**Product:** hybrid VTOL fixed-wing survey drone, battery-electric for vertical flight and petrol for cruise

**Who needs it**
- Survey firms that map corridors and large sites far from any runway. Multirotors lack the range.
- Middle price. Buyers compare cost per square kilometre. 150 aircraft a year.

**Flight**
- Span 3.2 m. Take-off mass at most 25 kg, the limit of the customers' operating class.
- Payload 2.5 kg including the camera. It must also fly with the camera alone.
- Cruise at 25 m/s for 3 hours.
- 4 minutes of hover per flight from one charge.
- 3 g in flight. Level vertical touchdown at 1 m/s.

**Must fit**
- Survey camera: 0.78 kg, body 90 x 96 x 68 mm, lens 64 mm across and 46 mm long, four M3 threads on a 76 mm square, looking straight down.
- Customers' charging stations for 44.4 V nominal lift batteries.

**Field use**
- Travels in a van: no piece over 1.8 m long, with propellers fitted.
- Main pieces join with hex keys and plugs only.
- Works in light rain. Spilled petrol must drain away from the electrics.
- One action from outside cuts the lift drives and the starter, even with the engine running.

**Maker**
- Own workshop for machining, turning, sheet metal, woodwork, plastic forming, printing, painting and electronics assembly. Suppliers for castings, mouldings, extrusions, laminates, forgings and springs. No autoclave.

**Design reasoning**

**What 25 kg asks for**

I size at the mass limit: 245 N of weight. The wing comes to about 1.01 m², so each square metre carries 243 N at 1 g. At 25 m/s the dynamic pressure is 383 Pa and the lift coefficient 0.63, about half the 1.2 at which such a wing stalls.

For cruise I assume a lift-to-drag ratio of 9, because legs, rotors and an open cylinder all drag. That is 27 N, and 27 x 25 / 0.6 gives 1.1 kW at the shaft.

One option is a generator that feeds tilting rotors. It would have to deliver about 1.5 kW all the way, and it adds tilt bearings to the lift system. I choose four fixed lift rotors and a separate petrol pusher. The generator then only tops up the lift packs and feeds the electronics, and 500 W is enough.

**Where rotors, pusher and tail can stand**

A tractor engine would put its propeller and exhaust ahead of pitot and camera. With a pusher, a central tail boom has no way past the propeller. Two booms at y = ±552 solve both problems: each carries two rotors and one foot of the tail.

The boom spacing comes from the propellers. The lift propellers are 584 mm across; 508 mm ones would need 15% more hover power. The pusher is 534 mm. The two radii add up to 559, more than the spacing, but the rear rotors turn higher than the pusher's axis. With their 4 degree outward cant, about 22 mm remains between the circles at rest. How much of it the engine's rocking and the booms' bending take has to be worked out. The front discs clear the wing's nose by about 88 mm.

The cant also helps yaw. At 61 N per rotor it gives 61 x sin 4° x 0.52 = 2.2 N m, on top of 1.9 N m of propeller torque. The turning directions are chosen so that the two add.

The tail is an inverted V with a flat top. Fins and a tailplane would do the same work with more surfaces and joints. Two ruddervators give pitch and yaw, and the V braces the boom ends.

**Lift drives**

Ideal hover power is 592 W per rotor. At a figure of merit of 0.7 that is 850 W, or 1.9 N m near 4,300 rpm. The motors are rated at 2 N m, with a peak of 2.9, so full thrust is about 1.5 times the weight. Direct drive needs no gears.

With 87% drive efficiency, hover draws 88 A at 44.4 V. Two six-cell 10 Ah packs in series give 5.5 minutes from 80% of their charge.

Each rotor pulls on a 25 x 23 carbon spine. At peak, 94 N acts 436 mm ahead of the boom's front bolt: 41 N m on 435 mm³, or 94 MPa. The cross-pin holes lie in the tube's sides, on the neutral axis of that bending.

**Three-part wing**

Two half wings would fit the van, but their joint would lie in the middle, where bending is greatest and the pod's bolts gather. I put the joints just outboard of the booms. At 3 g an outer panel brings 90 N m to its 24.9 x 21 joiner, 120 MPa at the joint and about three times that at the edge of the lock screw's hole, which lies in the tube's top. The 28 x 25 main tube sees 212 N m at the pod, 270 MPa if I count no relief from the booms' weight and no help from the 20 mm front spar.

Nearly the whole pod, about 15.3 kg, hangs on the front wing bolt: 450 N at 3 g. Two aluminium webs carry this to four root ribs at about 39 MPa.

**Skins that only hold the air**

Each aircraft needs 24 shell pieces, 3,600 a year. Prepreg would be lighter and stiffer, but each piece means hand lay-up and a long cure, and we have no autoclave. I form polycarbonate sheet, 0.8 to 1.3 mm thick, and trim it on a router. It is too soft to be the structure, so tubes, ribs and frames take the loads and the skins take air pressure. Glass tape laps the main seams from inside.

Ribs, frames and trays are laser-cut birch plywood; the trays' tenons locate the frames. The tail's upper corners have bends, sockets and a box spar in one piece, so they are printed in ASA, like its feet. Motor mounts are milled; the slant of one pin hole sets the rotor's cant. Ailerons and ruddervators share one hollow section, sawn to length.

**Control forces**

With a hinge-moment coefficient of 0.5, an aileron needs 0.5 x 383 x 0.036 x 0.055 = 0.4 N m. A ruddervator is shorter and needs less. Servo arms and horns are both 22 mm, so the servo's rated 1.5 N m arrives one to one. In cruise the pusher takes about 1.5 N m at 7,000 rpm; the engine gives 3.

**Petrol, heat and current in one pod**

The engine hangs its cylinder down through the belly, where a scoop feeds air to the fins. It stands on four rubber isolators. I estimate that the cylinder swings up to 7 mm; the scoop's sides stand 9 mm away.

The tank sits under the wing, near the balance point, so burning fuel shifts the trim less. A bulkhead with grommets separates its bay from the main electrics, and a hole at the keel drains it. Packs and camera go forward to balance engine and tail.

Lift leads run out and back side by side, to keep their field off the compass. A two-pole arming plug in the pod's side breaks both the packs' line and the generator's.

**Legs**

Two bows of 7075, 6 mm thick, work as springs. At 1 m/s with four feet down I get about 400 N per foot and 22 mm of travel. At the bolt hole that is 400 x 184 / 200 = 368 MPa, against a yield near 500. The balance point lies nearer the front bow, which takes about 59% of the load, so its stress rises to some 430 MPa. The pusher's tip starts 82 mm off the floor, so it stays clear.

**Building and opening it**

Frames, trays, tank and engine go into the belly first, then saddle, deck and cowl close it. The avionics tray goes in and out through the front hatch. With the cowl's four screws out, the engine can be unbolted and lifted out. In the field, three bolts hold the wing, four the booms, two screws the tail and two the outer panels. Two more open the wing hatch over the main plug.

**Check against the brief**

The model that follows still lacks the tank's box, the payload mount with its ballast, the arming plug's move, wider bows, and a series lead with a way to balance the packs' cells on charge. These five hold up its release.

- Span: met, 3,200 mm.
- Van: met. The longest piece is a boom with its propellers in line, 1,621 mm of the 1,800 allowed.
- Take-off mass: to be weighed. The pieces add up to an estimated 19.8 kg dry with camera, 2.3 more than I first allowed. With 3.0 kg set aside for fuel and 1.7 of further payload that is 24.5 kg, so nearly all the margin is gone.
- Payload: missed. 2.5 kg is within that sum, but only the camera has a mount; the other 1.7 kg still needs one. Balance is to be tested. I estimate 27% of the chord fully loaded and 36% with the camera alone and an empty tank; I wanted no more than 33%. The neutral point is near 46%, so it should stay stable, with less margin. A mount in the camera bay must take that payload, or ballast when the camera flies alone; room and ballast have to be worked out.
- Cruise and endurance: to be tested. The tank holds 3.8 L, or 2.8 kg; at 0.75 kg/h that is 3.7 hours.
- Hover: 5.5 minutes calculated, to be tested, along with the motors' heat, since 1.9 N m is close to their rated 2.
- 3 g: the webs pass on paper, 39 MPa against a yield near 275. The tubes aren't shown to: their supplier's strength figures must be set against the main tube's 270 MPa and the peaks at the lock holes. Bonded joints and ribs need a proof load, so to be tested.
- Touchdown: to be tested. With all four feet down the bows stay about 15% below yield on paper, without the stress peak at the bolt hole; they and their plywood frames need a drop test. On two feet at 1 m/s a bow could reach up to 560 MPa and bend, so both bows must be made wider at the bolts.
- Camera: met, by the 76 mm hole square and a 70 mm hole for the 64 mm lens, with 12 mm free on either side of the body.
- Charger: missed. Each pack gives 22.2 V, so a series lead, not in the model yet, must come with the aircraft and join the pair at a 44.4 V station. Cell balancing through it has to be worked out for the customers' stations.
- Hex keys and plugs: met, eleven screws for the main pieces and two for the wing hatch.
- Single cut-off: missed, and not yet safe. The arming plug cuts lift drives and starter, but it sits beside the front left rotor, which can cut the hand that reaches for it. It must move to the nose and be pulled from ahead, between the rotors. Their discs reach about 0.1 m past the nose, so the hand's way in has to be tried with the rotors stopped, and the plug's longer leads near the compass have to be tested.
- Rain and spills: rain to be tested, spills missed and not yet safe. The bulkhead has dry tray slots and does not stop vapour; the ignition and the throttle servo sit on the tank's side of it, above the drain; and petrol can craze polycarbonate. A closed petrol-proof box round tank and feed hose, drained and vented clear of the hot cylinder, must keep liquid and vapour from electrics and polycarbonate; it shares the last 0.5 kg with the payload mount, the wider bows and the arming plug's longer leads.
- Price: not costed; the aircraft's price and its cost per square kilometre are still to be worked out. The volume suits the formed, laser-cut and printed pieces.

design.py (build123d, millimetres) builds the pieces and their assembly, and ends with product, the parts list, where each made piece names the folder of its shop programs. Its other words: bodies: what moves as one, the first standing still; joins: how the copies of a body hold; joints: a tree, each at 0 in the pose drawn; loops: pins that close a linkage; cables: drawn only; order: each copy with the way it comes from, and how far; show: about six seconds of the product at work; yearly: how many are made in a year; spec: the ratings, loads, sizes and flows of such a product; drives: what moves each axis; tools: tool points with their payload; balances: it walks, flies, swims or balances. Part 1 of 4:

FILE: design.py
"""Hybrid VTOL survey drone of 3.2 m span: four lift rotors on two booms, a petrol pusher and an inverted-V tail.

x points to the nose, y to the left wing, z up from the floor. Of paired copies the left ones come first.
"""

import math
from bisect import bisect
from functools import cache
from itertools import accumulate

from build123d import *


# ---------------------------------------------------------------- skins and bonds
WING_SKIN, CENTRE_FLOOR, POD_SKIN, BOOM_SKIN = 0.8, 1, 1.3, 1.2
SEAM = 0.09  # each half shell ends this far from its parting: half the glue line
BOND = 0.15  # glue line between a skin and what is bonded in it
SKIRT = 3  # a skin's room runs this far past its rim
RUN_OUT = 6  # and this far past an open end
TAPE_W, TAPE_T, TAPE_GAP = 20, 0.5, 0.1  # glass tape laps each seam from inside
HATCH_GAP = 0.8
LIP_T, LIP_IN, LIP_OUT = 1, 6, 7  # a frame under the edge of a hatch's opening makes its rebate
TRIM_R = 3  # inside corners of routed openings
RIB, FRAME, FIREWALL = 3, 4, 6
LEG_FRAME = FIREWALL  # the two frames that carry the bows are equally thick and have their face grain upright

# ---------------------------------------------------------------- wing
SPAN = 3200
EDGE_X, EDGE_Z, INCIDENCE = -372, 402, 2  # the straight trailing edge; u runs forward from it along the chord
ROOT_Y, JOINT_Y, TIP_Y = 140, 596, 1540
ROOT_CHORD, JOINT_CHORD, TIP_CHORD = 414, 347, 212
TIP_ROUND = 120
JOINT_GAP = 0.5
# Inside of the skins, in per cent of the chord from the nose; straight from the last point to the trailing edge
UPPER = ((0, 0), (0.5, 1.25), (2, 2.7), (5, 4.45), (10, 6.3), (20, 8.4), (30, 9.1), (40, 9.15), (50, 8.7), (60, 7.75), (70, 6.2))
UPPER_ROOT = ((0, 0), (0.5, 1.15), (2, 2.4), (5, 3.8), (10, 5.2), (20, 6.8), (30, 7.55), (40, 7.9), (50, 7.9), (60, 7.55), (70, 6.2))
LOWER = ((0, 0), (0.5, 0.9), (2, 1.65), (5, 2.25), (10, 2.65), (16, 2.77), (25, 2.62))
SPAR_U, SPAR_Z, SPAR_D, SPAR_BORE = 190, 11, 28, 25  # carbon tube through the centre wing
FRONT_SPAR_U, FRONT_SPAR_Z, FRONT_SPAR_D, FRONT_SPAR_BORE = 320.5, 6, 20, 16  # from boom to boom; with the main tube it takes the pod's nose-down moment
JOINER_D, JOINER_BORE, JOINER_FROM, JOINER_TO = 24.9, 21, 420, 1005
TIP_SPAR_U, TIP_SPAR_Z, TIP_SPAR_D, TIP_SPAR_BORE = 150, 7, 12, 10
DOWEL_U, DOWEL_Z, DOWEL_D, DOWEL_FROM = 76, 6.5, 8, 556
LOCK_Y = 578
AILERON_FROM, AILERON_TO = 882, 1536
WING_HATCH_U, WING_HATCH_L, WING_HATCH_W = 203, 188, 192
CATCH_Y, WING_HATCH_SCREW_U, WING_HATCH_SCREW_Y = 54, 118, 56
FRONT_BOLT_X, REAR_BOLT_X, REAR_BOLT_Y = -3, -227, 121
BAR = 16  # square bar of the hard points and frame posts
SEAT_Z = 400.8  # where the wing's hard points bear on pod and booms
HARD_POINT_LONG, HARD_POINT_SHORT, FRONT_POINT_W = 33.5, 25, 32
COLLAR_D, COLLAR_H = 12, 4

# ---------------------------------------------------------------- control surfaces: one section for ailerons and ruddervators
WEDGE, BEVEL = 13.7, 30  # degrees at the trailing edge and at the nose
HINGE_U, HINGE_Z, HINGE_STAND = 55, 11.6, 1.6  # from the trailing edge along the flat underside, and above it
FLAP_WALL, FLAP_EASE, END_GAP = 0.8, 0.4, 2
WING_NOTCH, TAIL_NOTCH = 57, 58
AILERON_THROW, RUDDERVATOR_THROW, THROTTLE_THROW = 20, 25, 37.5
ARM, LEVER_T, ROD_L = 22, 3, 53  # servo arms, horns and the throttle lever make parallelograms
SERVO_L, SERVO_W, SERVO_T, SHAFT_U, ARM_Y = 35.5, 32.5, 15, -9, 16
COVER, COVER_T, COVER_PITCH, SERVO_FRAME, SERVO_FRAME_T = 56, 0.8, 48, 68, 3

# ---------------------------------------------------------------- pod
CHINE_X, CHINE_Z, CHINE_SLOPE = 40, 366, 8.75  # the chine is level behind this point and falls to the nose ahead of it
NOSE_X, COWL_X, POD_END_X = 562, -374, -672
TOP_LEAN, BELLY_LEAN = 6, 3  # degrees either side of the chine
PLAN = ((-750, 18), (-672, 37), (-555, 66), (-470, 87), (-390, 106), (-310, 127), (-230, 143), (-100, 150), (40, 149), (150, 145), (260, 135), (360, 119), (440, 99), (500, 74), (540, 44), (555, 23), (562, 11), (563, 9.3))  # x, half width
KEEL = ((-750, 332, 2.3), (-672, 312, 2.3), (-555, 282, 2.2), (-470, 261, 2.2), (-390, 243, 2.3), (-310, 226, 2.4), (-230, 214, 2.5), (-100, 204, 2.55), (40, 201, 2.55), (150, 201, 2.55), (260, 204, 2.55), (360, 214, 2.5), (440, 231, 2.5), (500, 249, 2.4), (540, 264, 2.2), (555, 271, 2.1), (562, 275.5, 2), (563, 276.2, 2))  # x, z, fullness
FORE_CROWN = ((-120, 62, 9), (-40, 69, 8), (-6, 73, 5.2), (45, 84, 2.35), (97, 94, 2.05), (206, 106, 2), (308, 102, 2), (392, 85, 2), (456, 60, 2), (500, 35, 2), (519, 19, 2), (526, 11, 2), (528, 8.5, 2))  # along the chine, height, fullness
AFT_CROWN = ((-750, 9, 1.8), (-672, 21, 1.8), (-555, 40, 2), (-470, 52, 2.1), (-390, 62, 2.25), (-320, 63.5, 2.7), (-265, 64, 3.3), (-230, 64.5, 3.7), (-100, 66, 4), (150, 68, 4.2))  # x, height, fullness
DECK_FROM, DECK_TO = -40, 526
SADDLE_X, SADDLE_Z, SADDLE_R = 38, 400.4, 4
HATCH_SIDE = ((50, 114), (150, 118), (250, 112), (350, 92), (438, 60))  # along the chine, half width
FRONT_LIP_Z, FRONT_LIP_BOND = 40, 0.2  # its lower edge over the chine, and its glue line
ENGINE_HATCH_SIDE, ENGINE_HATCH_SLOPE = ((-391, 82), (-490, 64), (-582, 44)), 7.6
FAIRING_EDGE = ((-266.7, 18), (-269.9, 47.2), (-281.6, 70.4), (-309.4, 85.5), (-345, 90.3), (-380, 89.8))
FRONT_SCREW, LEDGE_SCREW_S, LEDGE_DIP = (66, 70, 4), 26, 1.4  # place of each screw, and the way its tab points from aft
ENGINE_HATCH_SCREWS = ((-400, 71, 196), (-573, 37, 10))
COWL_SCREW_X, COWL_SCREW_Z = (-405, -590), 5  # over the chine; the cowl comes off and the engine lifts out
FRONT_ANTENNA_S, COMPASS_S, REAR_ANTENNA_X = 116, 207, -460
PITOT_Z, PITOT_L = 285.6, 92

# ---------------------------------------------------------------- booms and rotors
BOOM_Y, BOOM_Z, CANT = 552, 372, 4
FRONT_ROTOR_X, REAR_ROTOR_X = 366, -671
BOOM_BOLT_X = (-70, -263)
BOOM_END_X, SEAT_R = -898, 58
# x, half width, height above and depth below the axis, fullness above and below
BOOM_R = 19
BOOM = ((-970, 16.4, 16.4, 16.4, 2, 2), (-898, 16.6, 16.6, 16.6, 2, 2), (-800, 17.5, 17.5, 17.5, 2, 2), (-755, 20, 19, 19, 2.1, 2), (-720, 33, 22, 22, 2.7, 2.1), (-695, 44, 24, 24, 3.3, 2.3),
        (-671, 47, 24, 25, 3.5, 2.4), (-647, 44, 24, 24, 3.3, 2.3), (-622, 34, 22.5, 22.5, 2.7, 2.1), (-585, 22, 20, 20, 2.1, 2), (-530, BOOM_R, BOOM_R, BOOM_R, 2, 2), (-440, BOOM_R, BOOM_R, BOOM_R, 2, 2),
        (-400, 20, 22, 19.5, 2.5, 2.1), (-350, 22, 28.3, 21, 5, 2.5), (-30, 22, 28.3, 21, 5, 2.5), (20, 20.5, 24, 20, 3, 2.2), (80, BOOM_R, BOOM_R, BOOM_R, 2, 2), (225, BOOM_R, BOOM_R, BOOM_R, 2, 2),
        (280, 23, 20.5, 20.5, 2.1, 2), (317, 34, 22.5, 22.5, 2.7, 2.1), (342, 44, 24, 24, 3.3, 2.3), (366, 47, 24, 25, 3.5, 2.4))
TUBE_D, TUBE_BORE, TUBE_SEAT = 25, 23, 25.1  # carbon boom spine and tail tube
SPINE_FROM, SPINE_TO = -846, 380
MOUNT_TOP, MOUNT_W, MOUNT_T, MOUNT_L, RING_D, MOTOR_PCD = 21, 46, 3.5, 22, 31, 50
MOTOR_D, MOTOR_H, MOTOR_OPENING = 77, 28, 81
PIN_D, PIN_L, PIN_HOLE = 3, 30, 3.1  # cross pins set each fitting's place and angle on its tube
PROP_D, PROP_PITCH, PROP_HUB_D, PROP_HUB_H, PROP_PCD = 584, 200, 36, 7, 20
PROP_BLADE = ((12, 28, 6.4), (26, 25, 6), (45, 35, 5), (68, 49, 4.4), (95, 54, 4), (130, 51, 3.6), (170, 44, 3.1), (210, 36, 2.6), (250, 27, 2.1), (278, 20, 1.7), (PROP_D / 2, 11, 1.2))  # radius, chord, thickness
ROTOR_ANGLES = (123, 51, 54, 133)  # front left, rear left, front right, rear right
COUPLING_D, COUPLING_L, TAIL_PIN_X = 38, 34, -915
SLEEVE_D, SLEEVE_L, SPIGOT_D, SPIGOT_L, STOP_D = 28, 88, 30, 10, 22
TAIL_TUBE_FROM, TAIL_TUBE_TO = -1226, -848

# ---------------------------------------------------------------- tail
TAIL_EDGE_X, TAIL_CHORD, TAIL_TOP_Y, TAIL_TOP_Z = -1356, 219, 96, 664
TAIL_FOIL = ((0, 0), (0.5, 1.1), (2, 2.15), (5, 3.25), (10, 4.3), (20, 5.25), (30, 5.5), (40, 5.4), (50, 5.05), (60, 4.5), (70, 3.6))
TAIL_SLOPE = math.degrees(math.atan2(TAIL_TOP_Z - BOOM_Z, BOOM_Y - TAIL_TOP_Y))
PANEL_L = math.hypot(TAIL_TOP_Z - BOOM_Z, BOOM_Y - TAIL_TOP_Y)
CROWN_R, CROWN_END, FOOT_STUB, FOOT_D, FOOT_FRONT_U = 40, 16, 15, 31, 212
RUDDERVATOR_L = 456
TAIL_SPAR_U, SOCKET_D, SOCKET_L, SPAR_REACH = 165, 17, 36, 24  # the spar runs on into the crown's bend
CROWN_BOX_U, CROWN_BOX_WALL, CROWN_BOSS_H, SPAR_SEAT_Y = (123, 174), 1.6, 22, 70  # a box spar in the crown joins the spar's seat to the pin
TAIL_LOCK_U, TAIL_LOCK_Y, CROWN_PIN_D, CROWN_PIN_L = 132, 9, 12, 110

# ---------------------------------------------------------------- pusher and legs
PUSHER_PCD = 28
THRUST_Z, PUSHER_X, PUSHER_D, PUSHER_PITCH, PUSHER_HUB_D, PUSHER_HUB_H, PUSHER_ANGLE = 349, -742, 534, 250, 46, 22, 37
PUSHER_BLADE = ((14, 34, 19), (32, 29, 15), (55, 32, 10.5), (85, 40, 8), (120, 42, 6.5), (160, 37, 5.2), (200, 29, 4), (235, 22, 3), (257, 16, 2.3), (PUSHER_D / 2, 10, 1.7))
DRUM_D, DRUM_FROM, DRUM_TO = 66, -724, -678
LEG_T, LEG_W, TRACK, LEG_BOLT_Y, LEG_FLAT, FOOT_R = 6, 28, 424, 28, 62, 8
LEG_ROOT_W = 40  # a bow is wider under the pod, where it bends most
LEG_BENDS, FRONT_KNEE, REAR_KNEE = (50, 150), (140, 122), (140, 165)  # inside radii; y, z
FRONT_LEG_X, FRONT_LEG_Z, REAR_LEG_X, REAR_LEG_Z = 88, 198, -448, 250  # z of each bow's top

# ---------------------------------------------------------------- inside the wing, tail and booms, all
RIB_STAND = BAR / 2 + BOND + RIB / 2  # a rib either side of each hard point off the centre line
MID_RIB_Y, END_RIB_T, OUTER_RIB_Y, TAIL_RIB_Y = 340, 4, (876, 1000, 1270, 1540), 70
LOOM_U, LOOM_Z, TAIL_LEAD_U = 222, 11, 112
RIB_NOSE = 10  # ribs end this far behind the nose, where the seam tape passes
WEB_H, FRONT_WEB_Z, FRONT_WEB_H, FRONT_WEB_T, FRONT_WEB_TENON, WEB_SCREW_Y = 13.75, 420, 24, 3, 16, 11
WING_FLOOR_OPENING, WING_LIP_U, WING_LIP_W, STIFFENER_T, STIFFENER_END = (213, 350, 150), (90, 125), 212, 3, 2
HINGE_W, KNUCKLE_W, AILERON_HINGES, RUDDERVATOR_HINGES = 30, 10, (-280, 30, 280), (-170, -14, 170)
HORN_U, HORN_L = -22, 14
WING_SERVO_U, TAIL_SERVO_U, TAIL_SERVO_Z, TAIL_SERVO_TILT = 117, 116, -10.75, 2.2
SERVO_SCREWS = ((-9, -12), (10, 4))
BOOM_PLUG_X, PLUG_L, PLUG_W, BOOM_PLUG_H = -150, 24, 16, 12
BOOM_BAY_X, BOOM_BAY_L, BOOM_BAY_W = -147, 170, 30  # the boom's plug lifts out here on its slack leads
CONTROLLER_L, CONTROLLER_W, CONTROLLER_H, CONTROLLER_FINS, CONTROLLER_SCREW_Y, CONTROLLER_THREAD = 72, 35, 11, 6, 12.5, 6
CONTROLLER_OPENING = (78, 48, 8)  # length, width, corner radius
HANGER_T, HANGER_NECK = 14, 24
FORMER_X, BOOM_TAPE_X, LEAD_R = (150, -470), (-800, 400), 16
LEAD_HOLE_X, LEAD_HOLE_D = -715, 6  # in the spine's side, behind the rear rotor, where it is least stressed
TAIL_SOCKET_L, SOCKET_PIN_X, PLUG_PIN_X, PLUG_PIN_L = 26, -826, -858, 24
TAB_W, TAB_T, TONGUE_T, TAB_END, TAB_L, LEDGE_L = 10, 3, 2, 6, 32, 44

# ---------------------------------------------------------------- inside the pod, all
# Packs, camera and generator controller lie as far forward as they fit, to balance engine and tail.
NOSE_FRAME_X, BAY_FRAME_X, LEG_FRAME_X = 488, 293, FRONT_LEG_X + (BAR + LEG_FRAME) / 2
FRONT_FRAME_X, REAR_FRAME_X, FIREWALL_X = FRONT_BOLT_X - (BAR + FRAME) / 2, REAR_BOLT_X - (BAR + FRAME) / 2, REAR_LEG_X + (BAR + FIREWALL) / 2
# z of each tray's top, y of its tenons
BATTERY_TRAY, CAMERA_TRAY, AVIONICS_TRAY, TANK_TRAY, ENGINE_TRAY = (268, 30), (250, 62), (289, 62), (242, 35), (THRUST_Z - SERVO_T / 2, 56)
TENON = 24
AVIONICS_FRONT, AVIONICS_W, PILLAR_AT = 124, 212, (116, 46)  # this tray is screwed on two pillars, and comes out through the front hatch
FRAME_EAR, POD_TAPE_X, DRAIN_X, DRAIN_D = 22, (-655, 36, 42, 494), -24, 8
LEG_EAR_BOND = 0.05  # glue line at the front edge of the leg frame's ears; it opens aft across that thick frame
LIMBER_Z, LIMBER_D = 218, 12  # a notch at the rear wing frame's keel lets the bay behind it run off to the drain
POST_L, POST_HOLES, POST_THREAD = 50, (26, 42), 16
PACK_X, PACK_L, PACK_W, PACK_H, PACK_STRAPS, PACK_PLUG_AT = 399, 165, 65, 58, (345, 415), (315, 84)
SMALL_PACK_L, SMALL_PACK_W, SMALL_PACK_H, SMALL_PACK_X, SMALL_PACK_Y = 110, 24, 34, 231, 74  # ignition pack on the left, avionics pack on the right
STRAP_W, STRAP_T = 20, 1.5
TANK_X, TANK_L, TANK_W, TANK_H, TANK_R, TANK_STRAPS = -125, 200, 170, 124, 22, (-75, -175)
TANK_FEED_Z, TANK_VENT_AT, NIPPLE_L = 34, (70, -8), 8
CAMERA_X, LENS_OPENING, CAMERA_DAMPERS, CAMERA_HOLES, PLATE_T = 215, 76, (106, 90), (76, 76), 2
DAMPER_D, DAMPER_H = 10, 15
AUTOPILOT_X, AUTOPILOT_HOLES = 42, (84, 40)
BOARD_AT, BOARD_L, BOARD_W, BOARD_T, BOARD_HOLES, STANDOFF_H = (42, 66), 96, 76, 1.6, (86, 66), 10
PAD_X, PAD_Y = {"battery": 38, "generator": -10, "left boom": -24, "right boom": -38}, 14  # on the board, plus to the left
HEADER_X, HEADER_Y = {"regulator": -6, "autopilot": 20}, -32
WING_PLUG_Y, WING_PLUG_Z, WING_PLUG_W, WING_PLUG_H, MAIN_SOCKET_L, MAIN_PLUG_L = 42, 382, 34, 16, 26, 24
ARMING_X, ARMING_Z, ARMING_HOLE, SWITCH_X, SWITCH_Z, SWITCH_HOLE = 215, 310, 20, -300, 348, 12
AVIONICS_SWITCH_X, AVIONICS_SWITCH_Z = 165, 280
VENT_X, VENT_Z, VENT_HOLE = -300, 256, 8
GROMMET_HOLE, GROMMET_BORE, GROMMET_LIP, GROMMETS = 16, 12, 1.5, ((0, 398), (0, 318), (62, 360), (-62, 360))  # y, z in the firewall
BULKHEAD_GROMMETS = ((104, 372), (82, 376), (-68, 381))  # y, z in the front wing frame
SHIELD_T, SHIELD_TOP, SHIELD_BEND, ROOF_L, ROOF_W = 0.8, 306, 2, 37, 90  # shield and scoop leave the engine room to rock on its isolators
# The scoop, from the middle of the rear bow's underside: its floor's front and rear edge and its sides' free corners, as (x, z)
SCOOP_T, SCOOP_BEND, SCOOP_W, SCOOP_FLANGE_L, SCOOP_FLANGE_W = 1, 1.5, 86, 24, 23
SCOOP_FLOOR, SCOOP_SIDE = ((-10, -39), (-72, -17)), ((-114, 14), (-114, 60), (-76, 60), (-24, 34))
ENGINE_X, ENGINE_HOLES, ISOLATOR_D, ISOLATOR_H, SPACER_D, THROTTLE_X, THROTTLE_Y = -500, (68, 60), 15, 15, 10, -476, -13.5
ENGINE_LUG, ISOLATOR_SOCKET = 5.5, 5
SATELLITE_AT, RADIO_AT, REGULATOR_AT, RECEIVER_AT, BACKUP_AT = (15, -46), (15, -84), (70, -46), (72, -84), (130, 0)
IGNITION_AT, CUTOFF_AT, AIRSPEED_Z = (-372, -52), (-290, 60), 280
GENERATOR_X, GENERATOR_L, GENERATOR_W, GENERATOR_H, GENERATOR_FINS, GENERATOR_HOLES, LEAD_SLOT_Y = 138, 40, 70, 42, 18, (28, 58), 76
CYLINDER_OPENING = ((-462, 76), (-540, 62), (-622, 37))  # x, half width

# ================================================================ places
LOW = (Align.CENTER, Align.CENTER, Align.MIN)
HIGH = (Align.CENTER, Align.CENTER, Align.MAX)
WING = Pos(EDGE_X, 0, EDGE_Z) * Rot(0, -INCIDENCE, 0)
CHINE = Pos(0, 0, CHINE_Z)
FORE = Pos(CHINE_X, 0, CHINE_Z) * Rot(0, CHINE_SLOPE, 0)
RIDGE = Rot(0, ENGINE_HATCH_SLOPE, 0)  # levels the ridge of the engine hatch
BOOM_AXIS = Pos(0, BOOM_Y, BOOM_Z)
CROWN = Pos(TAIL_EDGE_X, 0, TAIL_TOP_Z)
PANEL = CROWN * Pos(0, TAIL_TOP_Y, 0) * Rot(-TAIL_SLOPE, 0, 0)  # y runs down the left tail panel
UPRIGHT = Rot(90, 0, 0)  # stands a flat piece in the XZ plane
ACROSS = Location(Plane.YZ)  # stands it in the YZ plane; turns z to the nose
AXIAL = Rot(-90, 0, 0)  # turns z to the left and y down
OVER = Rot(180, 0, 0)


def sin(degrees):
    return math.sin(math.radians(degrees))


def cos(degrees):
    return math.cos(math.radians(degrees))


def tan(degrees):
    return math.tan(math.radians(degrees))


def twin(place, flat=False):
    """The place on the right side for a left one. The piece is its own mirror image about XZ, or, if flat, about XY."""
    plane = Plane(place)
    origin, x, z = (Vector(v.X, -v.Y, v.Z) for v in (plane.origin, plane.x_dir, plane.z_dir))
    return Location(Plane(origin, x, -z if flat else z))


def both(*places, flat=False):
    return [*places, *(twin(place, flat) for place in places)]


def ring_of(count, diameter, start=0):
    return [(diameter / 2 * cos(start + 360 * k / count), diameter / 2 * sin(start + 360 * k / count)) for k in range(count)]


def corners(length, width):
    return [(i * length / 2, k * width / 2) for i in (1, -1) for k in (1, -1)]


def spot(solid, x, y):
    """The place on top of a solid over (x, y), with z along the normal there."""
    point, normal = max(solid.find_intersection_points(Axis((x, y, 0), (0, 0, 1))), key=lambda hit: hit[0].Z)
    return Location(Plane(point, Vector(0, 1, 0).cross(normal), normal))


def on_wing(x, z):
    """u of a point given in the product's frame."""
    return (x - EDGE_X) * cos(INCIDENCE) + (z - EDGE_Z) * sin(INCIDENCE)


# ================================================================ lofted bodies
def along(rows, x):
    """The row at x, on smooth curves that pass through the given rows and never overshoot them."""
    k = min(max(bisect([row[0] for row in rows], x) - 1, 0), len(rows) - 2)
    step = rows[k + 1][0] - rows[k][0]
    t, values = (x - rows[k][0]) / step, []
    for i in range(1, len(rows[0])):
        rates = [(b[i] - a[i]) / (b[0] - a[0]) for a, b in zip(rows, rows[1:])]
        slopes = [rates[0], *(2 * p * q / (p + q) if p * q > 0 else 0 for p, q in zip(rates, rates[1:])), rates[-1]]
        values.append((1 + 2 * t) * (1 - t) ** 2 * rows[k][i] + t * (1 - t) ** 2 * step * slopes[k] + t * t * (3 - 2 * t) * rows[k + 1][i] + t * t * (t - 1) * step * slopes[k + 1])
    return values


def arch(half, rim, peak, fullness, lean, skirt=0):
    """Points (y, z) at even steps round half a section, from its rim over its peak; fullness 2 is an ellipse, 5 nearly square."""
    high = peak - rim
    inset = min(tan(lean) * abs(high), 0.4 * half)
    rises = [sin(k / 2) ** (2 / fullness) for k in range(181)]
    fine = [((half - inset * rise) * abs(cos(k / 2)) ** (2 / fullness), rim + high * rise) for k, rise in enumerate(rises)]
    if skirt:
        fine.insert(0, (half + tan(lean) * skirt, rim - math.copysign(skirt, high)))
    run = [0, *accumulate(math.dist(a, b) for a, b in zip(fine, fine[1:]))]
    points = []
    for s in (run[-1] * k / 10 for k in range(10)):
        i = bisect(run, s) - 1
        points.append(tuple(a + (b - a) * (s - run[i]) / (run[i + 1] - run[i]) for a, b in zip(fine[i], fine[i + 1])))
    return [*points, (0, peak), *((-y, z) for y, z in reversed(points))]


def inside(lines, x, wall):
    """A section's sizes (half width, rim, peak, fullness) at x, a wall's thickness further in."""
    (half, rim, peak, fullness), ahead, behind = lines(x), lines(x + 0.5), lines(x - 0.5)
    return half - wall * math.hypot(1, ahead[0] - behind[0]), rim, peak - math.copysign(wall * math.hypot(1, ahead[2] - behind[2]), peak - rim), fullness


def stations(lines, start, end, step):
    """Places along x, closer together where the outline turns in."""
    places = [start]
    while places[-1] < end:
        slope = abs(lines(places[-1] + 0.5)[0] - lines(places[-1] - 0.5)[0])
        places.append(places[-1] + step / (1 + 2.5 * slope + slope ** 2))
    return [start + (x - start) * (end - start) / (places[-1] - start) for x in places]


def slab(x0, x1, z0=-300, z1=300):
    return Solid.make_box(x1 - x0, 600, z1 - z0, Plane((x0, -300, z0)))


def hull(rows, lean, skirt, start, end=1000, breaks=()):
    """A smooth half body through rows (x, half width, rim, peak, fullness), cut square at its start and end; a long one is lofted in lengths."""
    wires = []
    for x, *sizes in rows:
        points = [Vector(x, y, z) for y, z in arch(*sizes, lean, skirt)]
        wires.append(Wire([Edge.make_spline(points, parameters=list(range(len(points)))), Edge.make_line(points[-1], points[0])]))
    cuts = [0, *(bisect([row[0] for row in rows], x) for x in breaks), len(rows) - 1]
    first, *rest = (Solid.make_loft(wires[a:b + 1]) for a, b in zip(cuts, cuts[1:]))
    return ((first.fuse(*rest) if rest else first) & slab(start, end)).solid()


def open_nose(room):
    """A room carried on through the hole at the nose."""
    return room.fuse(Solid.extrude(room.faces().sort_by(Axis.X)[-1], (RUN_OUT, 0, 0))).solid()


def chine_z(x, blend=0):
    """Height of the chine over its level part, with its kink rounded over about the blend."""
    ahead = x - CHINE_X
    return -tan(CHINE_SLOPE) * (blend * math.log1p(math.exp(ahead / blend)) if blend else max(ahead, 0))


def belly_lines(x):
    keel, fullness = along(KEEL, x)
    return along(PLAN, x)[0], chine_z(x, 30), keel - CHINE_Z, fullness


def fore_lines(s):
    return along(PLAN, CHINE_X + s * cos(CHINE_SLOPE))[0], 0, *along(FORE_CROWN, s)


def aft_lines(x):
    return along(PLAN, x)[0], 0, *along(AFT_CROWN, x)


@cache
def belly_body(wall=0):
    rows = [(x, *inside(belly_lines, x, wall)) for x in stations(belly_lines, POD_END_X - 70, NOSE_X, 42)]
    return open_nose(hull(rows, BELLY_LEAN, 6 + SKIRT, POD_END_X - RUN_OUT)) if wall else hull(rows, BELLY_LEAN, 6, POD_END_X)


@cache
def fore_body(wall=0):
    rows = [(s, *inside(fore_lines, s, wall)) for s in stations(fore_lines, DECK_FROM - 70, DECK_TO, 24)]
    return open_nose(hull(rows, TOP_LEAN, SKIRT, DECK_FROM - RUN_OUT)) if wall else hull(rows, TOP_LEAN, 0, DECK_FROM)


@cache
def aft_body(wall=0):
    rows = [(x, *inside(aft_lines, x, wall)) for x in stations(aft_lines, POD_END_X - 70, SADDLE_X + 110, 40)]
    return hull(rows, TOP_LEAN, SKIRT, POD_END_X - RUN_OUT, SADDLE_X + RUN_OUT) if wall else hull(rows, TOP_LEAN, 0, POD_END_X, SADDLE_X)


@cache
def boom_body(way, wall=0):
    """The boom above (1) or below (-1) its axis: a tube that flares into two motor seats and squares up under the wing."""
    def lines(x):
        half, high, deep, above, below = along(BOOM, min(x, FRONT_ROTOR_X))
        return (half, 0, high, above) if way > 0 else (half, 0, -deep, below)

    rows = [(x, *inside(lines, x, wall)) for x in stations(lines, BOOM_END_X - 70, FRONT_ROTOR_X, 18)]
    _, half, _, peak, fullness = rows[-1]
    for turn in (14, 28, 41, 53, 64, 74, 82):
        rows.append((FRONT_ROTOR_X + (SEAT_R - wall) * sin(turn), half * cos(turn), 0, peak * (1 - sin(turn) ** fullness) ** (1 / fullness), 2 + (fullness - 2) * cos(turn)))
    return hull(rows, BELLY_LEAN, SKIRT if wall else 0, BOOM_END_X - (RUN_OUT if wall else 0), breaks=(-500, -460, -180))


def side_outline(side, radius):
    """A hatch's outline from the points of its left side, with round corners."""
    with BuildSketch() as outline:
        with BuildLine():
            left = Spline(*side)
            right = Spline(*((x, -y) for x, y in side))
            Line(left @ 0, right @ 0)
            Line(left @ 1, right @ 1)
        make_face()
        fillet(outline.vertices(), radius)
    return outline.sketch


def shrunk(side, gap):
    """A hatch's side points, a gap inside those of its opening."""
    way = gap * math.copysign(1, side[-1][0] - side[0][0])
    return [(x + way * (k == 0) - way * (k == len(side) - 1), y - gap) for k, (x, y) in enumerate(side)]


def drilled(places, diameter, depth=4):
    """Holes through a skin along its normal."""
    with Locations(*places):
        Cylinder(diameter / 2, 2 * depth, mode=Mode.SUBTRACT)


# ================================================================ aerofoils
def chord_at(y):
    y = abs(y)
    if y <= JOINT_Y:
        return ROOT_CHORD + (JOINT_CHORD - ROOT_CHORD) * max(y - ROOT_Y, 0) / (JOINT_Y - ROOT_Y)
    return JOINT_CHORD + (TIP_CHORD - JOINT_CHORD) * (y - JOINT_Y) / (TIP_Y - JOINT_Y)


def foil(table, chord, thick=None):
    """Points (u, height) from the nose to where the straight part begins."""
    return [(chord * (1 - x / 100), (thick or chord) * z / 100) for x, z in table]


def wing_foil(y, way):
    if way < 0 or abs(y) >= JOINT_Y:
        return foil(UPPER if way > 0 else LOWER, chord_at(y))
    share = max(abs(y) - ROOT_Y, 0) / (JOINT_Y - ROOT_Y)
    return [(u + (v - u) * share, h + (k - h) * share) for (u, h), (v, k) in zip(foil(UPPER_ROOT, ROOT_CHORD), foil(UPPER, JOINT_CHORD))]


def flank(points, y, way, out=0, sweep=1, lift=SEAM):
    """One side of a section at y, as a curve and a line, moved outward by out; sweep widens that at a swept nose."""
    rise = math.atan2(points[-1][1], points[-1][0])
    turns = [-math.pi / 2, *(math.atan2(a[1] - b[1], a[0] - b[0]) for a, b in zip(points, points[2:])), rise]
    moved = [Vector(u - out * sweep * math.sin(t), y, way * (lift + h + out * math.cos(t))) for (u, h), t in zip(points, turns)]
    table = UPPER if len(points) == len(UPPER) else LOWER
    knots = [0, *accumulate(math.dist(a, b) / 100 for a, b in zip(table, table[1:]))]
    ways = [Vector(0, 0, way * points[1][1] / knots[1] * 1.1), Vector(-math.cos(rise), 0, -way * math.sin(rise)) * points[0][0]]
    return [Edge.make_spline(moved, ways, parameters=knots, scale=False), Edge.make_line(moved[-1], Vector(0, y, way * (lift + out / math.cos(rise))))]


def skin_section(points, y, way, sweep=1, wall=WING_SKIN):
    outer, inner = flank(points, y, way, wall, sweep), flank(points, y, way)
    return [*outer, Edge.make_line(outer[1] @ 1, inner[1] @ 1), *inner[::-1], Edge.make_line(inner[0] @ 0, outer[0] @ 0)]


def floor_section(points, y, way):
    return skin_section(points, y, way, wall=CENTRE_FLOOR)


def room_section(points, y, way, sweep=1):
    """What lies under a skin, down to the skirt and on past the trailing edge."""
    curve, line = flank(points, y, way)
    nose, past = curve @ 0, line @ 1 + (line % 1) * SKIRT
    feet = [past, Vector(past.X - 0.2, y, -way * SKIRT), Vector(nose.X + 0.2, y, -way * SKIRT), nose]
    return [curve, Edge.make_line(curve @ 1, past), *(Edge.make_line(a, b) for a, b in zip(feet, feet[1:]))]


def whole_section(upper, lower, y, out):
    """A closed section; inside the skins it ends blunt where it gets thinner than a rib can be."""
    (top, back), (bottom, belly) = flank(upper, y, 1, out), flank(lower, y, -1, out)
    if out < 0:
        back, belly = (Edge.make_line(edge @ 0, edge @ (1 - 18 / (edge @ 0).X)) for edge in (back, belly))
    return Wire([top, back, Edge.make_line(back @ 1, belly @ 1), belly, bottom, Edge.make_line(bottom @ 0, top @ 0)])


def taper(*sections):
    """A straight-line loft through sections of matching edges, in which flat faces stay planes."""
    faces = [Face(Wire(sections[0])), Face(Wire(sections[-1]))]
    for near, far in zip(sections, sections[1:]):
        for a, b in zip(near, far):
            flat = a.geom_type == GeomType.LINE and abs((a % 0).cross((b @ 0 - a @ 0).normalized()).normalized().dot(b @ 1 - a @ 0)) < 1e-7
            faces.append(Face(Wire.make_polygon([a @ 0, a @ 1, b @ 1, b @ 0])) if flat else Face.make_surface_from_curves(a, b))
    return Solid(Shell(faces)).clean()


@cache
def centre_body(way, section=skin_section):
    end = JOINT_Y + (RUN_OUT if section is room_section else 0)
    share = (end - ROOT_Y) / (JOINT_Y - ROOT_Y)
    root = wing_foil(0, way)
    tip = [(u + (v - u) * share, h + (k - h) * share) for (u, h), (v, k) in zip(root, wing_foil(JOINT_Y, way))]
    return taper(*(section(points, y, way) for points, y in ((tip, -end), (root, -ROOT_Y), (root, ROOT_Y), (tip, end))))


@cache
def outer_body(way, section=skin_section):
    """The left outer panel: a straight taper, then a tip that rounds off at the nose and thins to an edge."""
    table, start = UPPER if way > 0 else LOWER, JOINT_Y + JOINT_GAP - (RUN_OUT if section is room_section else 0)
    tip = []
    for turn in range(0, 65, 8):
        share = sin(turn) / sin(64)
        y = TIP_Y + (SPAN / 2 - TIP_Y) * share
        tip.append(section(foil(table, chord_at(y) - TIP_ROUND * (1 - cos(turn)), TIP_CHORD * (1 - 0.95 * share ** 2.5)), y, way, math.hypot(1, TIP_ROUND * tan(turn) * sin(64) / (SPAN / 2 - TIP_Y))))
    return taper(section(foil(table, chord_at(start)), start, way), tip[0]).fuse(Solid.make_loft([Wire(edges) for edges in tip])).solid()


PANEL_FROM, PANEL_TO = CROWN_END + BOND, PANEL_L - FOOT_STUB - BOND
PANEL_MID = (PANEL_FROM + PANEL_TO) / 2
TAIL_POINTS = foil(TAIL_FOIL, TAIL_CHORD)


@cache
def tail_body(way, section=skin_section):
    half = (PANEL_TO - PANEL_FROM) / 2 + (RUN_OUT if section is room_section else 0)
    return Solid.extrude(Face(Wire(section(TAIL_POINTS, -half, way))), (0, 2 * half, 0))


def blade(rows, pitch, hand):
    """One propeller blade along x that pulls toward +z as it turns about +z (hand 1) or the other way (hand -1)."""
    wires = []
    for radius, chord, thick in rows:
        angle = math.degrees(math.atan(pitch / (2 * math.pi * radius))) * min((radius - rows[0][0]) / 55, 1)
        shape = [(0.5, 0), (0.44, 0.34), (0.2, 0.55), (-0.17, 0.4), (-0.5, 0.03), (-0.17, -0.3), (0.2, -0.45), (0.44, -0.3)]
        points = [Vector(radius, hand * (a * chord * cos(angle) - b * thick * sin(angle)), a * chord * sin(angle) + b * thick * cos(angle)) for a, b in shape]
        wires.append(Wire([Edge.make_spline(points[4:] + points[:5], parameters=[0, 1.2, 2.4, 3.2, 3.6, 4, 4.8, 6, 7.2])]))
    return Solid.make_loft(wires)


# ================================================================ pod skins
@cache
def hatch_outline(gap=0):
    return side_outline(shrunk(HATCH_SIDE, gap), 5 - gap)


@cache
def engine_hatch_outline(gap=0):
    return side_outline(shrunk(ENGINE_HATCH_SIDE, gap), 5 - gap)


@cache
def engine_hatch_edge():
    """The hatch's outline, seen square to its ridge."""
    with BuildSketch() as outline:
        with BuildLine():
            for edge in engine_hatch_outline(HATCH_GAP).edges():
                points = [(RIDGE * spot(aft_body(), p.X, p.Y)).position for p in edge.positions([k / 6 for k in range(7)])]
                Spline(*((p.X, p.Y) for p in points))
        make_face()
    return outline.sketch


@cache
def fairing_outline():
    """The fairing ends where it meets the top of the wing."""
    with BuildSketch() as outline:
        with BuildLine():
            edge = Spline(*((x, -y) for x, y in reversed(FAIRING_EDGE)), *FAIRING_EDGE)
            Line(edge @ 1, edge @ 0)
        make_face()
    return outline.sketch


@cache
def wing_notches():
    """Where the wing's nose passes out of the fore deck."""
    with BuildSketch() as notches:
        with BuildLine():
            nose = Spline((-1, 154), (-2.5, 141), (-9, 132.5), (-26, 125.5), (DECK_FROM - 8, 117))
            Polyline(nose @ 1, (DECK_FROM - 8, 165), (-1, 165), nose @ 0)
        make_face()
        mirror(about=Plane.XZ)
    return notches.sketch


@cache
def belly_openings():
    with BuildSketch() as openings:
        add(side_outline(CYLINDER_OPENING, 12))
        with Locations((CAMERA_X, 0)):
            Circle(LENS_OPENING / 2)
        with Locations(*((x, way * LEG_BOLT_Y) for x in (FRONT_LEG_X, REAR_LEG_X) for way in (1, -1))):
            RectangleRounded(BAR + 2, BAR + 2, TRIM_R)
        with Locations((GENERATOR_X, 0)):
            RectangleRounded(GENERATOR_L + 2, GENERATOR_W + 2, TRIM_R)  # its controller's fins stand in the airstream
        with Locations((DRAIN_X, 0)):
            Circle(DRAIN_D / 2)  # at the lowest point of the fuel bay
        with Locations(*THROTTLE_SERVO_FEET):
            Circle(5)  # drains, through which the key reaches the throttle servo's screws
    return openings.sketch


@cache
def saddle_openings():
    with BuildSketch() as openings:
        with Locations((TANK_X - 1, 0)):
            RectangleRounded(TANK_L + 12, TANK_W + 8, 20)  # the tank lifts out here
        with Locations((-305, 0)):
            RectangleRounded(100, 130, 20)
        with Locations(*WING_BOLTS):
            RectangleRounded(BAR + 2, BAR + 2, TRIM_R)
    return openings.sketch


def above_chine(lift):
    """All that lies over the chine, or that far above it."""
    with BuildPart() as part:
        with BuildSketch(Plane.XZ):
            Polygon((-800, lift), (CHINE_X, lift), (700, chine_z(700) + lift), (700, 60), (-800, 60), align=None)
        extrude(amount=200, both=True)
    return part.part


def saddle_body(wall=0):
    """The pod's top, cut flat under the wing."""
    with BuildPart() as body:
        add(aft_body(wall) & slab(COWL_X - RUN_OUT, SADDLE_X + RUN_OUT, -20, SADDLE_Z - CHINE_Z - wall))
        fillet(body.faces().sort_by(Axis.Z)[-1].edges().filter_by(lambda edge: abs(edge.center().Y) > BAR), SADDLE_R - wall)
    return body.part.solid()


WING_BOLTS = ((FRONT_BOLT_X, 0), (REAR_BOLT_X, REAR_BOLT_Y), (REAR_BOLT_X, -REAR_BOLT_Y))


@cache
def front_screw_spots():
    s, y, way = FRONT_SCREW
    return both(spot(fore_body(), s, y) * Rot(0, 0, way))


@cache
def ledge_spot():
    return spot(fore_body(), LEDGE_SCREW_S, 0) * Pos(0, 0, 0.05) * Rot(0, LEDGE_DIP, 0) * Rot(0, 0, 180)


@cache
def engine_screw_spots():
    return both(*(spot(aft_body(), x, y) * Rot(0, 0, way) for x, y, way in ENGINE_HATCH_SCREWS))


@cache
def front_spots():
    """Antenna and compass on the front hatch."""
    return spot(fore_body(), FRONT_ANTENNA_S, 0), spot(fore_body(), COMPASS_S, 0)


@cache
def rear_antenna_spot():
    return spot(aft_body(), REAR_ANTENNA_X, 0)


@cache
def side_spot(x, z):
    """A place on the left side of the belly, or of the cowl above it, with z along the normal."""
    shell = belly_body() if z < CHINE_Z else aft_body()
    point, normal = max(shell.find_intersection_points(Axis((x, 0, z - CHINE_Z), (0, 1, 0))), key=lambda hit: hit[0].Y)
    return Location(Plane(point, Vector(0, 0, -1).cross(normal), normal))


@cache
def cowl_screw_spots():
    return both(*(side_spot(x, CHINE_Z + COWL_SCREW_Z) for x in COWL_SCREW_X))


def make_belly():
    with BuildPart() as belly:
        add(belly_body())
        add(belly_body(POD_SKIN), mode=Mode.SUBTRACT)
        add(above_chine(-SEAM), mode=Mode.SUBTRACT)
        extrude(belly_openings(), amount=-200, dir=(0, 0, 1), mode=Mode.SUBTRACT)  # lens, legs and cylinder
        drilled([side_spot(ARMING_X, ARMING_Z)], ARMING_HOLE)
        drilled([side_spot(SWITCH_X, SWITCH_Z), side_spot(AVIONICS_SWITCH_X, AVIONICS_SWITCH_Z)], SWITCH_HOLE)
        drilled([side_spot(VENT_X, VENT_Z)], VENT_HOLE)
    return belly.part


def make_fore_deck():
    with BuildPart() as deck:
        add(fore_body() & slab(DECK_FROM - 1, DECK_TO + 1, SEAM))
        add(fore_body(POD_SKIN), mode=Mode.SUBTRACT)
        extrude(hatch_outline(), amount=150, dir=(0, 0, 1), mode=Mode.SUBTRACT)
        extrude(wing_notches(), amount=150, dir=(0, 0, 1), mode=Mode.SUBTRACT)
        drilled([ledge_spot()], 3.4)
    return deck.part


def make_front_hatch():
    with BuildPart() as hatch:
        add(fore_body())
        add(fore_body(POD_SKIN), mode=Mode.SUBTRACT)
        extrude(hatch_outline(HATCH_GAP), amount=150, dir=(0, 0, 1), mode=Mode.INTERSECT)
        drilled(front_screw_spots(), 3.4)
        drilled(front_spots(), 6.6)
    return hatch.part


UNDER_LIP = POD_SKIN + FRONT_LIP_BOND + LIP_T


@cache
def front_lip_opening():
    """It leaves an ear over each tab, and a gap for the hatch's tongue."""
    s, y, _ = FRONT_SCREW
    with BuildSketch() as opening:
        add(side_outline(shrunk(HATCH_SIDE, LIP_IN), 5))
        with Locations((s - TAB_END, y), (s - TAB_END, -y)):
            Rectangle(4 * TAB_END + 4, 2 * TAB_W, mode=Mode.SUBTRACT)
        with Locations((LEDGE_SCREW_S - TAB_END + LEDGE_L / 2, 0)):
            Rectangle(LEDGE_L + 4, 2 * TAB_W, mode=Mode.SUBTRACT)
        fillet([corner for corner in opening.vertices() if corner.X < s + 2 * TAB_END and abs(corner.Y) < y + 2 * TAB_W], 3.2)
        with Locations((HATCH_SIDE[-1][0], 0)):
            RectangleRounded(4 * LIP_OUT, TAB_W + 2, 4)
    return opening.sketch


def make_front_lip():
    with BuildPart() as lip:
        add(fore_body(POD_SKIN + FRONT_LIP_BOND) & slab(LEDGE_SCREW_S - TAB_END - 2, HATCH_SIDE[-1][0] + LIP_OUT, FRONT_LIP_Z))
        add(fore_body(UNDER_LIP), mode=Mode.SUBTRACT)
        extrude(front_lip_opening(), amount=150, dir=(0, 0, 1), mode=Mode.SUBTRACT)
        drilled([*front_screw_spots(), ledge_spot()], 3.4)
    return lip.part


def make_saddle():  # the pod's top under the wing
    with BuildPart() as saddle:
        add(saddle_body() & slab(COWL_X + SEAM, SADDLE_X + 1, SEAM))
        add(saddle_body(POD_SKIN), mode=Mode.SUBTRACT)
        extrude(saddle_openings(), amount=60, dir=(0, 0, 1), mode=Mode.SUBTRACT)
    return saddle.part


def make_cowl():
    with BuildPart() as cowl:
        add(aft_body() & slab(POD_END_X - 1, COWL_X - SEAM, SEAM))
        add(aft_body(POD_SKIN), mode=Mode.SUBTRACT)
        extrude(engine_hatch_outline(), amount=100, dir=(0, 0, 1), mode=Mode.SUBTRACT)
        drilled(cowl_screw_spots(), 3.4)
    return cowl.part


def make_engine_hatch():
    with BuildPart() as hatch:
        add(RIDGE * (aft_body() & slab(POD_END_X, COWL_X - SEAM, SEAM)))
        add(RIDGE * aft_body(POD_SKIN), mode=Mode.SUBTRACT)
        extrude(engine_hatch_edge(), amount=200, dir=(0, 0, 1), mode=Mode.INTERSECT)
        drilled([RIDGE * place for place in engine_screw_spots()], 3.4)
        drilled([RIDGE * rear_antenna_spot()], 6.6)
    return hatch.part


def make_wing_fairing():
    with BuildPart() as fairing:
        add(aft_body() & slab(EDGE_X, 0, 1))
        add(aft_body(POD_SKIN), mode=Mode.SUBTRACT)
        extrude(fairing_outline(), amount=100, dir=(0, 0, 1), mode=Mode.INTERSECT)
    return fairing.part


# ================================================================ wing and tail skins
HARD_POINTS = (*WING_BOLTS, *((x, way * BOOM_Y) for way in (1, -1) for x in BOOM_BOLT_X))
AILERON_Y = (AILERON_FROM + AILERON_TO) / 2


@cache
def wing_hatch_outline(gap=0):
    with BuildSketch() as outline:
        with Locations((WING_HATCH_U, 0)):
            RectangleRounded(WING_HATCH_L - 2 * gap, WING_HATCH_W - 2 * gap, 6 - gap)
    return outline.sketch


@cache
def centre_openings(way):
    with BuildSketch() as openings:
        if way > 0:
            add(wing_hatch_outline())
            with Locations(*((on_wing(x, SEAT_Z + 33), y) for x, y in HARD_POINTS)):
                Circle(COLLAR_D / 2 + 0.5)
            with Locations((SPAR_U, LOCK_Y), (SPAR_U, -LOCK_Y)):
                Circle(4.5)
        else:
            rear, front, width = WING_FLOOR_OPENING
            with Locations(((rear + front) / 2, 0)):
                RectangleRounded(front - rear, width, 15)  # the wing's plug is seen and reached through it
            for x, y in HARD_POINTS:
                with Locations((on_wing(x, SEAT_Z), y)):
                    RectangleRounded(BAR + 2, (BAR if y else FRONT_POINT_W) + 2, TRIM_R)
            with Locations(*((on_wing(BOOM_PLUG_X, SEAT_Z), way * BOOM_Y) for way in (1, -1))):
                RectangleRounded(PLUG_L + 2, PLUG_W + 2, TRIM_R)
    return openings.sketch


def flap_notch(depth, middle, length):
    with BuildSketch() as notch:
        with Locations((0, middle)):
            RectangleRounded(2 * depth, length + 2 * END_GAP, TRIM_R)
    return notch.sketch


@cache
def outer_openings(way):
    with BuildSketch() as openings:
        add(flap_notch(WING_NOTCH, AILERON_Y, AILERON_TO - AILERON_FROM))
        if way < 0:
            with Locations((WING_SERVO_U / cos(INCIDENCE), AILERON_Y - ARM_Y)):
                RectangleRounded(COVER + 1, COVER + 1, 4.5)
    return openings.sketch


@cache
def tail_openings(way):
    with BuildSketch() as openings:
        add(flap_notch(TAIL_NOTCH, 0, RUDDERVATOR_L))
        if way < 0:
            with Locations((TAIL_SERVO_U, 0)):
                RectangleRounded(COVER + 1, COVER + 1, 4.5)
    return openings.sketch


def trimmed(body, openings):
    with BuildPart() as skin:
        add(body)
        extrude(openings, amount=60, both=True, mode=Mode.SUBTRACT)
    return skin.part


def mirrored(left):
    with BuildPart() as right:
        add(mirror(left, Plane.XZ, mode=Mode.PRIVATE))
    return right.part


def make_centre_upper_skin():
    return trimmed(centre_body(1), centre_openings(1))


def make_centre_lower_skin():
    return trimmed(centre_body(-1, floor_section), centre_openings(-1))


@cache
def wing_hatch_spots():
    return both(spot(centre_body(1), WING_HATCH_SCREW_U, WING_HATCH_SCREW_Y))


def make_wing_hatch():
    with BuildPart() as hatch:
        add(centre_body(1))
        extrude(wing_hatch_outline(HATCH_GAP), amount=60, mode=Mode.INTERSECT)
        drilled(wing_hatch_spots(), 3.4)
    return hatch.part


def root_section(depth):
    """What lies deeper than this under the top skin at the root, in (u, z)."""
    curve, line = flank(wing_foil(0, 1), 0, 1, -depth)
    feet = [line @ 1, line @ 1 - (0, 0, SKIRT), curve @ 0 - (0, 0, SKIRT), curve @ 0]
    return Plane.XZ.to_local_coords(Face(Wire([curve, line, *(Edge.make_line(a, b) for a, b in zip(feet, feet[1:]))])))


@cache
def root_room(depth):
    return Solid.extrude(Pos(0, -ROOT_Y, 0) * UPRIGHT * root_section(depth), (0, 2 * ROOT_Y, 0))


WING_HATCH_FRONT = WING_HATCH_U + WING_HATCH_L / 2


@cache
def wing_lip_outline():
    """Its rear side is wide enough for the screws' tabs."""
    with BuildSketch() as outline:
        for rear, front, width, mode in ((WING_LIP_U[0], WING_HATCH_FRONT + LIP_OUT, WING_LIP_W, Mode.ADD), (WING_LIP_U[1], WING_HATCH_FRONT - LIP_IN, WING_HATCH_W - 2 * LIP_IN, Mode.SUBTRACT)):
            with Locations(((rear + front) / 2, 0)):
                RectangleRounded(front - rear, width, 6, mode=mode)
    return outline.sketch


def make_wing_lip():
    with BuildPart() as lip:
        add(root_room(BOND))
        add(root_room(BOND + LIP_T), mode=Mode.SUBTRACT)
        extrude(wing_lip_outline(), amount=60, mode=Mode.INTERSECT)
        drilled(wing_hatch_spots(), 3.4)
    return lip.part


def make_hatch_stiffener():
    """Bonded under the wing hatch between a screw and a catch, it holds the hatch in shape against the suction."""
    ends = [(u, along([(0, 0), *wing_foil(0, 1)[::-1]], u)[0] - STIFFENER_END) for u in (WING_LIP_U[1] + 3, WING_HATCH_FRONT - LIP_IN - 3)]
    with BuildPart() as stiffener:
        with BuildSketch():
            add(root_section(BOND))
            Polygon(*ends, *((u, 60) for u, _ in ends[::-1]), align=None, mode=Mode.INTERSECT)
        extrude(amount=STIFFENER_T / 2, both=True)
    return stiffener.part


@cache
def make_left_upper_skin():
    return trimmed(outer_body(1), outer_openings(1))


@cache
def make_left_lower_skin():
    return trimmed(outer_body(-1), outer_openings(-1))

def make_right_upper_skin():
    return mirrored(make_left_upper_skin())


def make_right_lower_skin():
    return mirrored(make_left_lower_skin())


def make_tail_outer_skin():
    return trimmed(tail_body(1), tail_openings(1))


def make_tail_inner_skin():
    return trimmed(tail_body(-1), tail_openings(-1))


# ================================================================ control surfaces, about their hinge line
def flap_points(inset=0):
    """The section from the trailing edge along the underside, up the nose and back, with its corners cut off."""
    bottom = -SEAM - WING_SKIN + inset
    top = SEAM + (WING_SKIN - inset) / cos(WEDGE)
    nose = HINGE_U - HINGE_Z * tan(BEVEL) - (HINGE_STAND + inset) / cos(BEVEL)
    upper_u = (nose + top * tan(BEVEL)) / (1 - tan(WEDGE) * tan(BEVEL))
    edge = 8 * inset
    sharp = [Vector(u - HINGE_U, z - HINGE_Z) for u, z in ((edge, bottom), (nose + bottom * tan(BEVEL), bottom), (upper_u, top + upper_u * tan(WEDGE)), (edge, top + edge * tan(WEDGE)))]
    points = [corner + (sharp[(k + way) % 4] - corner).normalized() * FLAP_EASE for k, corner in enumerate(sharp) for way in (-1, 1)]
    return [(round(p.X, 2), round(p.Y, 2)) for p in points]


def horn_slot(y):
    """In the underside, square to the top."""
    return Pos(HORN_U, y, -HINGE_Z - FLAP_WALL / 2) * Rot(0, -WEDGE, 0)


def flap(length, horn_y):
    """A hollow profile of one section, with a slot for the horn."""
    with BuildPart() as part:
        with BuildSketch(Plane.XZ):
            Polygon(*flap_points(), align=None)
            Polygon(*flap_points(FLAP_WALL), align=None, mode=Mode.SUBTRACT)
        extrude(amount=length / 2, both=True)
        with BuildSketch(Plane(horn_slot(horn_y))):
            SlotOverall(HORN_L + 3, LEVER_T + 0.2)
        extrude(amount=3, both=True, mode=Mode.SUBTRACT)
    return part.part


def make_aileron():
    return flap(AILERON_TO - AILERON_FROM, 0)


@cache
def make_left_ruddervator():
    return flap(RUDDERVATOR_L, ARM_Y)


def make_right_ruddervator():
    return mirrored(make_left_ruddervator())


# ================================================================ booms
@cache
def boom_openings(way):
    with BuildSketch() as openings:
        if way > 0:
            with Locations((FRONT_ROTOR_X, 0), (REAR_ROTOR_X, 0)):
                Circle(MOTOR_OPENING / 2)
            with Locations((BOOM_BOLT_X[1], 0)):
                RectangleRounded(HANGER_T + 2, HANGER_NECK + 2, TRIM_R)
            with Locations((BOOM_BAY_X, 0)):
                RectangleRounded(BOOM_BAY_L, BOOM_BAY_W, TRIM_R)
        else:  # each controller's fins stand out into the rotor's wash, and its motor draws air in beside them
            with Locations((FRONT_ROTOR_X, 0), (REAR_ROTOR_X, 0)):
                RectangleRounded(*CONTROLLER_OPENING)
    return openings.sketch


def boom_shell(way):
    with BuildPart() as shell:
        add(boom_body(way) & slab(BOOM_END_X + BOND, 500, *sorted((way * SEAM, way * 60))))
        add(boom_body(way, BOOM_SKIN), mode=Mode.SUBTRACT)
        extrude(boom_openings(way), amount=60, both=True, mode=Mode.SUBTRACT)
    return shell.part


def make_boom_upper_shell():
    return boom_shell(1)


def make_boom_lower_shell():
    return boom_shell(-1)


# ================================================================ seam tapes: bought by the metre, laid wet and drawn as cured
def nose_tape_section(upper, lower, y):
    """Round the inside of an aerofoil's nose."""
    curves = [flank(points, y, way, -depth)[0] for depth in (TAPE_GAP, TAPE_GAP + TAPE_T) for points, way in ((upper, 1), (lower, -1))]
    top, bottom, inner_top, inner_bottom = (curve.trim(0, TAPE_W / 2 / curve.length) for curve in curves)
    ends = [(top @ 1, inner_top @ 1), (inner_top @ 0, inner_bottom @ 0), (inner_bottom @ 1, bottom @ 1), (bottom @ 0, top @ 0)]
    return [edge for curve, end in zip((top, inner_top, inner_bottom, bottom), ends) for edge in (curve, Edge.make_line(*end))]


def wing_tape(*stations):
    with BuildPart() as tape:
        add(taper(*(nose_tape_section(wing_foil(y, 1), wing_foil(y, -1), y) for y in stations)))
    return tape.part


def make_centre_tape():
    end = JOINT_Y - END_RIB_T - 1
    return wing_tape(-end, -ROOT_Y, ROOT_Y, end)


@cache
def make_left_wing_tape():
    return wing_tape(JOINT_Y + JOINT_GAP + END_RIB_T + 1, TIP_Y - RIB)


def make_right_wing_tape():
    return mirrored(make_left_wing_tape())


def make_tail_tape():
    with BuildPart() as tape:
        extrude(Face(Wire(nose_tape_section(TAIL_POINTS, TAIL_POINTS, 0))), amount=PANEL_TO - PANEL_MID - RIB - 1, dir=(0, 1, 0), both=True)
    return tape.part


@cache
def pod_rooms(fore):
    """The inside of the belly, and of the fore deck or of saddle and cowl."""
    return belly_body(POD_SKIN), CHINE.inverse() * FORE * fore_body(POD_SKIN) if fore else aft_body(POD_SKIN)


def boom_rooms():
    return [boom_body(way, BOOM_SKIN) for way in (-1, 1)]


def lining(rooms, x, seam, rise, *depths):
    """Points at these depths inside the left wall of a lower and an upper shell, so far above their seam."""
    ray = Axis((x, 0, seam + rise), (0, 1, 0))
    hits = [max(room.find_intersection_points(ray), key=lambda hit: hit[0].Y) for room, way in zip(rooms, (-1, 1)) if way * rise >= 0]
    point, normal = min(hits, key=lambda hit: hit[0].Y)
    return [point - Vector(0, depth / normal.Y, 0) for depth in depths]


def side_tape(rooms, seam, holes=()):
    """Along the left seam of a pair of shells; seam: points (x, z) on that seam."""
    wires = []
    for k in range(-2, 3):
        rows = [lining(rooms, x, z, TAPE_W * k / 4, TAPE_GAP, TAPE_GAP + TAPE_T) for x, z in seam]
        outer, inner = (Edge.make_spline(list(points), parameters=[x for x, _ in seam]) for points in zip(*rows))
        wires.append(Wire([outer, Edge.make_line(outer @ 1, inner @ 1), inner, Edge.make_line(inner @ 0, outer @ 0)]))
    with BuildPart() as tape:
        add(Solid.make_loft(wires, ruled=True))
        if holes:
            drilled(holes, 3.4)
    return tape.part


def tape_recesses(rooms, x, seam):
    """Cuts the room for both side tapes out of a frame's outline."""
    recess = [(p.Y, p.Z) for k in range(-2, 3) for p in lining(rooms, x, seam, (TAPE_W + 2) * k / 4, TAPE_GAP + TAPE_T + BOND)]
    for way in (1, -1):
        Polygon(*((way * y, z) for y, z in [*recess, (200, recess[-1][1]), (200, recess[0][1])][::-way]), align=None, mode=Mode.SUBTRACT)


@cache
def make_left_fore_tape():
    return side_tape(pod_rooms(True), [(x, chine_z(x)) for x in stations(belly_lines, *POD_TAPE_X[2:], 12)])


def make_right_fore_tape():
    return mirrored(make_left_fore_tape())


@cache
def make_left_aft_tape():
    """Behind the saddle it is bonded to the belly only, and the cowl laps over it."""
    return side_tape(pod_rooms(False), [(x, 0) for x in stations(belly_lines, *POD_TAPE_X[:2], 12)], cowl_screw_spots()[:2])


def make_right_aft_tape():
    return mirrored(make_left_aft_tape())


@cache
def make_left_boom_tape():
    """For the left seam of either boom."""
    return side_tape(boom_rooms(), [(x, 0) for x in stations(lambda x: along(BOOM, min(x, 2 * FRONT_ROTOR_X - x)), *BOOM_TAPE_X, 10)])


def make_right_boom_tape():
    return mirrored(make_left_boom_tape())


# ================================================================ tail crown and feet
def tail_socket(length):
    """A boss along y for the tail's spar tube."""
    with Locations(Pos(TAIL_SPAR_U, 0, 0) * Rot(-90, 0, 0)):
        Cylinder(SOCKET_D / 2, abs(length), align=LOW if length > 0 else HIGH)


def tail_face(out):
    return Plane.XZ.to_local_coords(Face(whole_section(TAIL_POINTS, TAIL_POINTS, 0, out)))
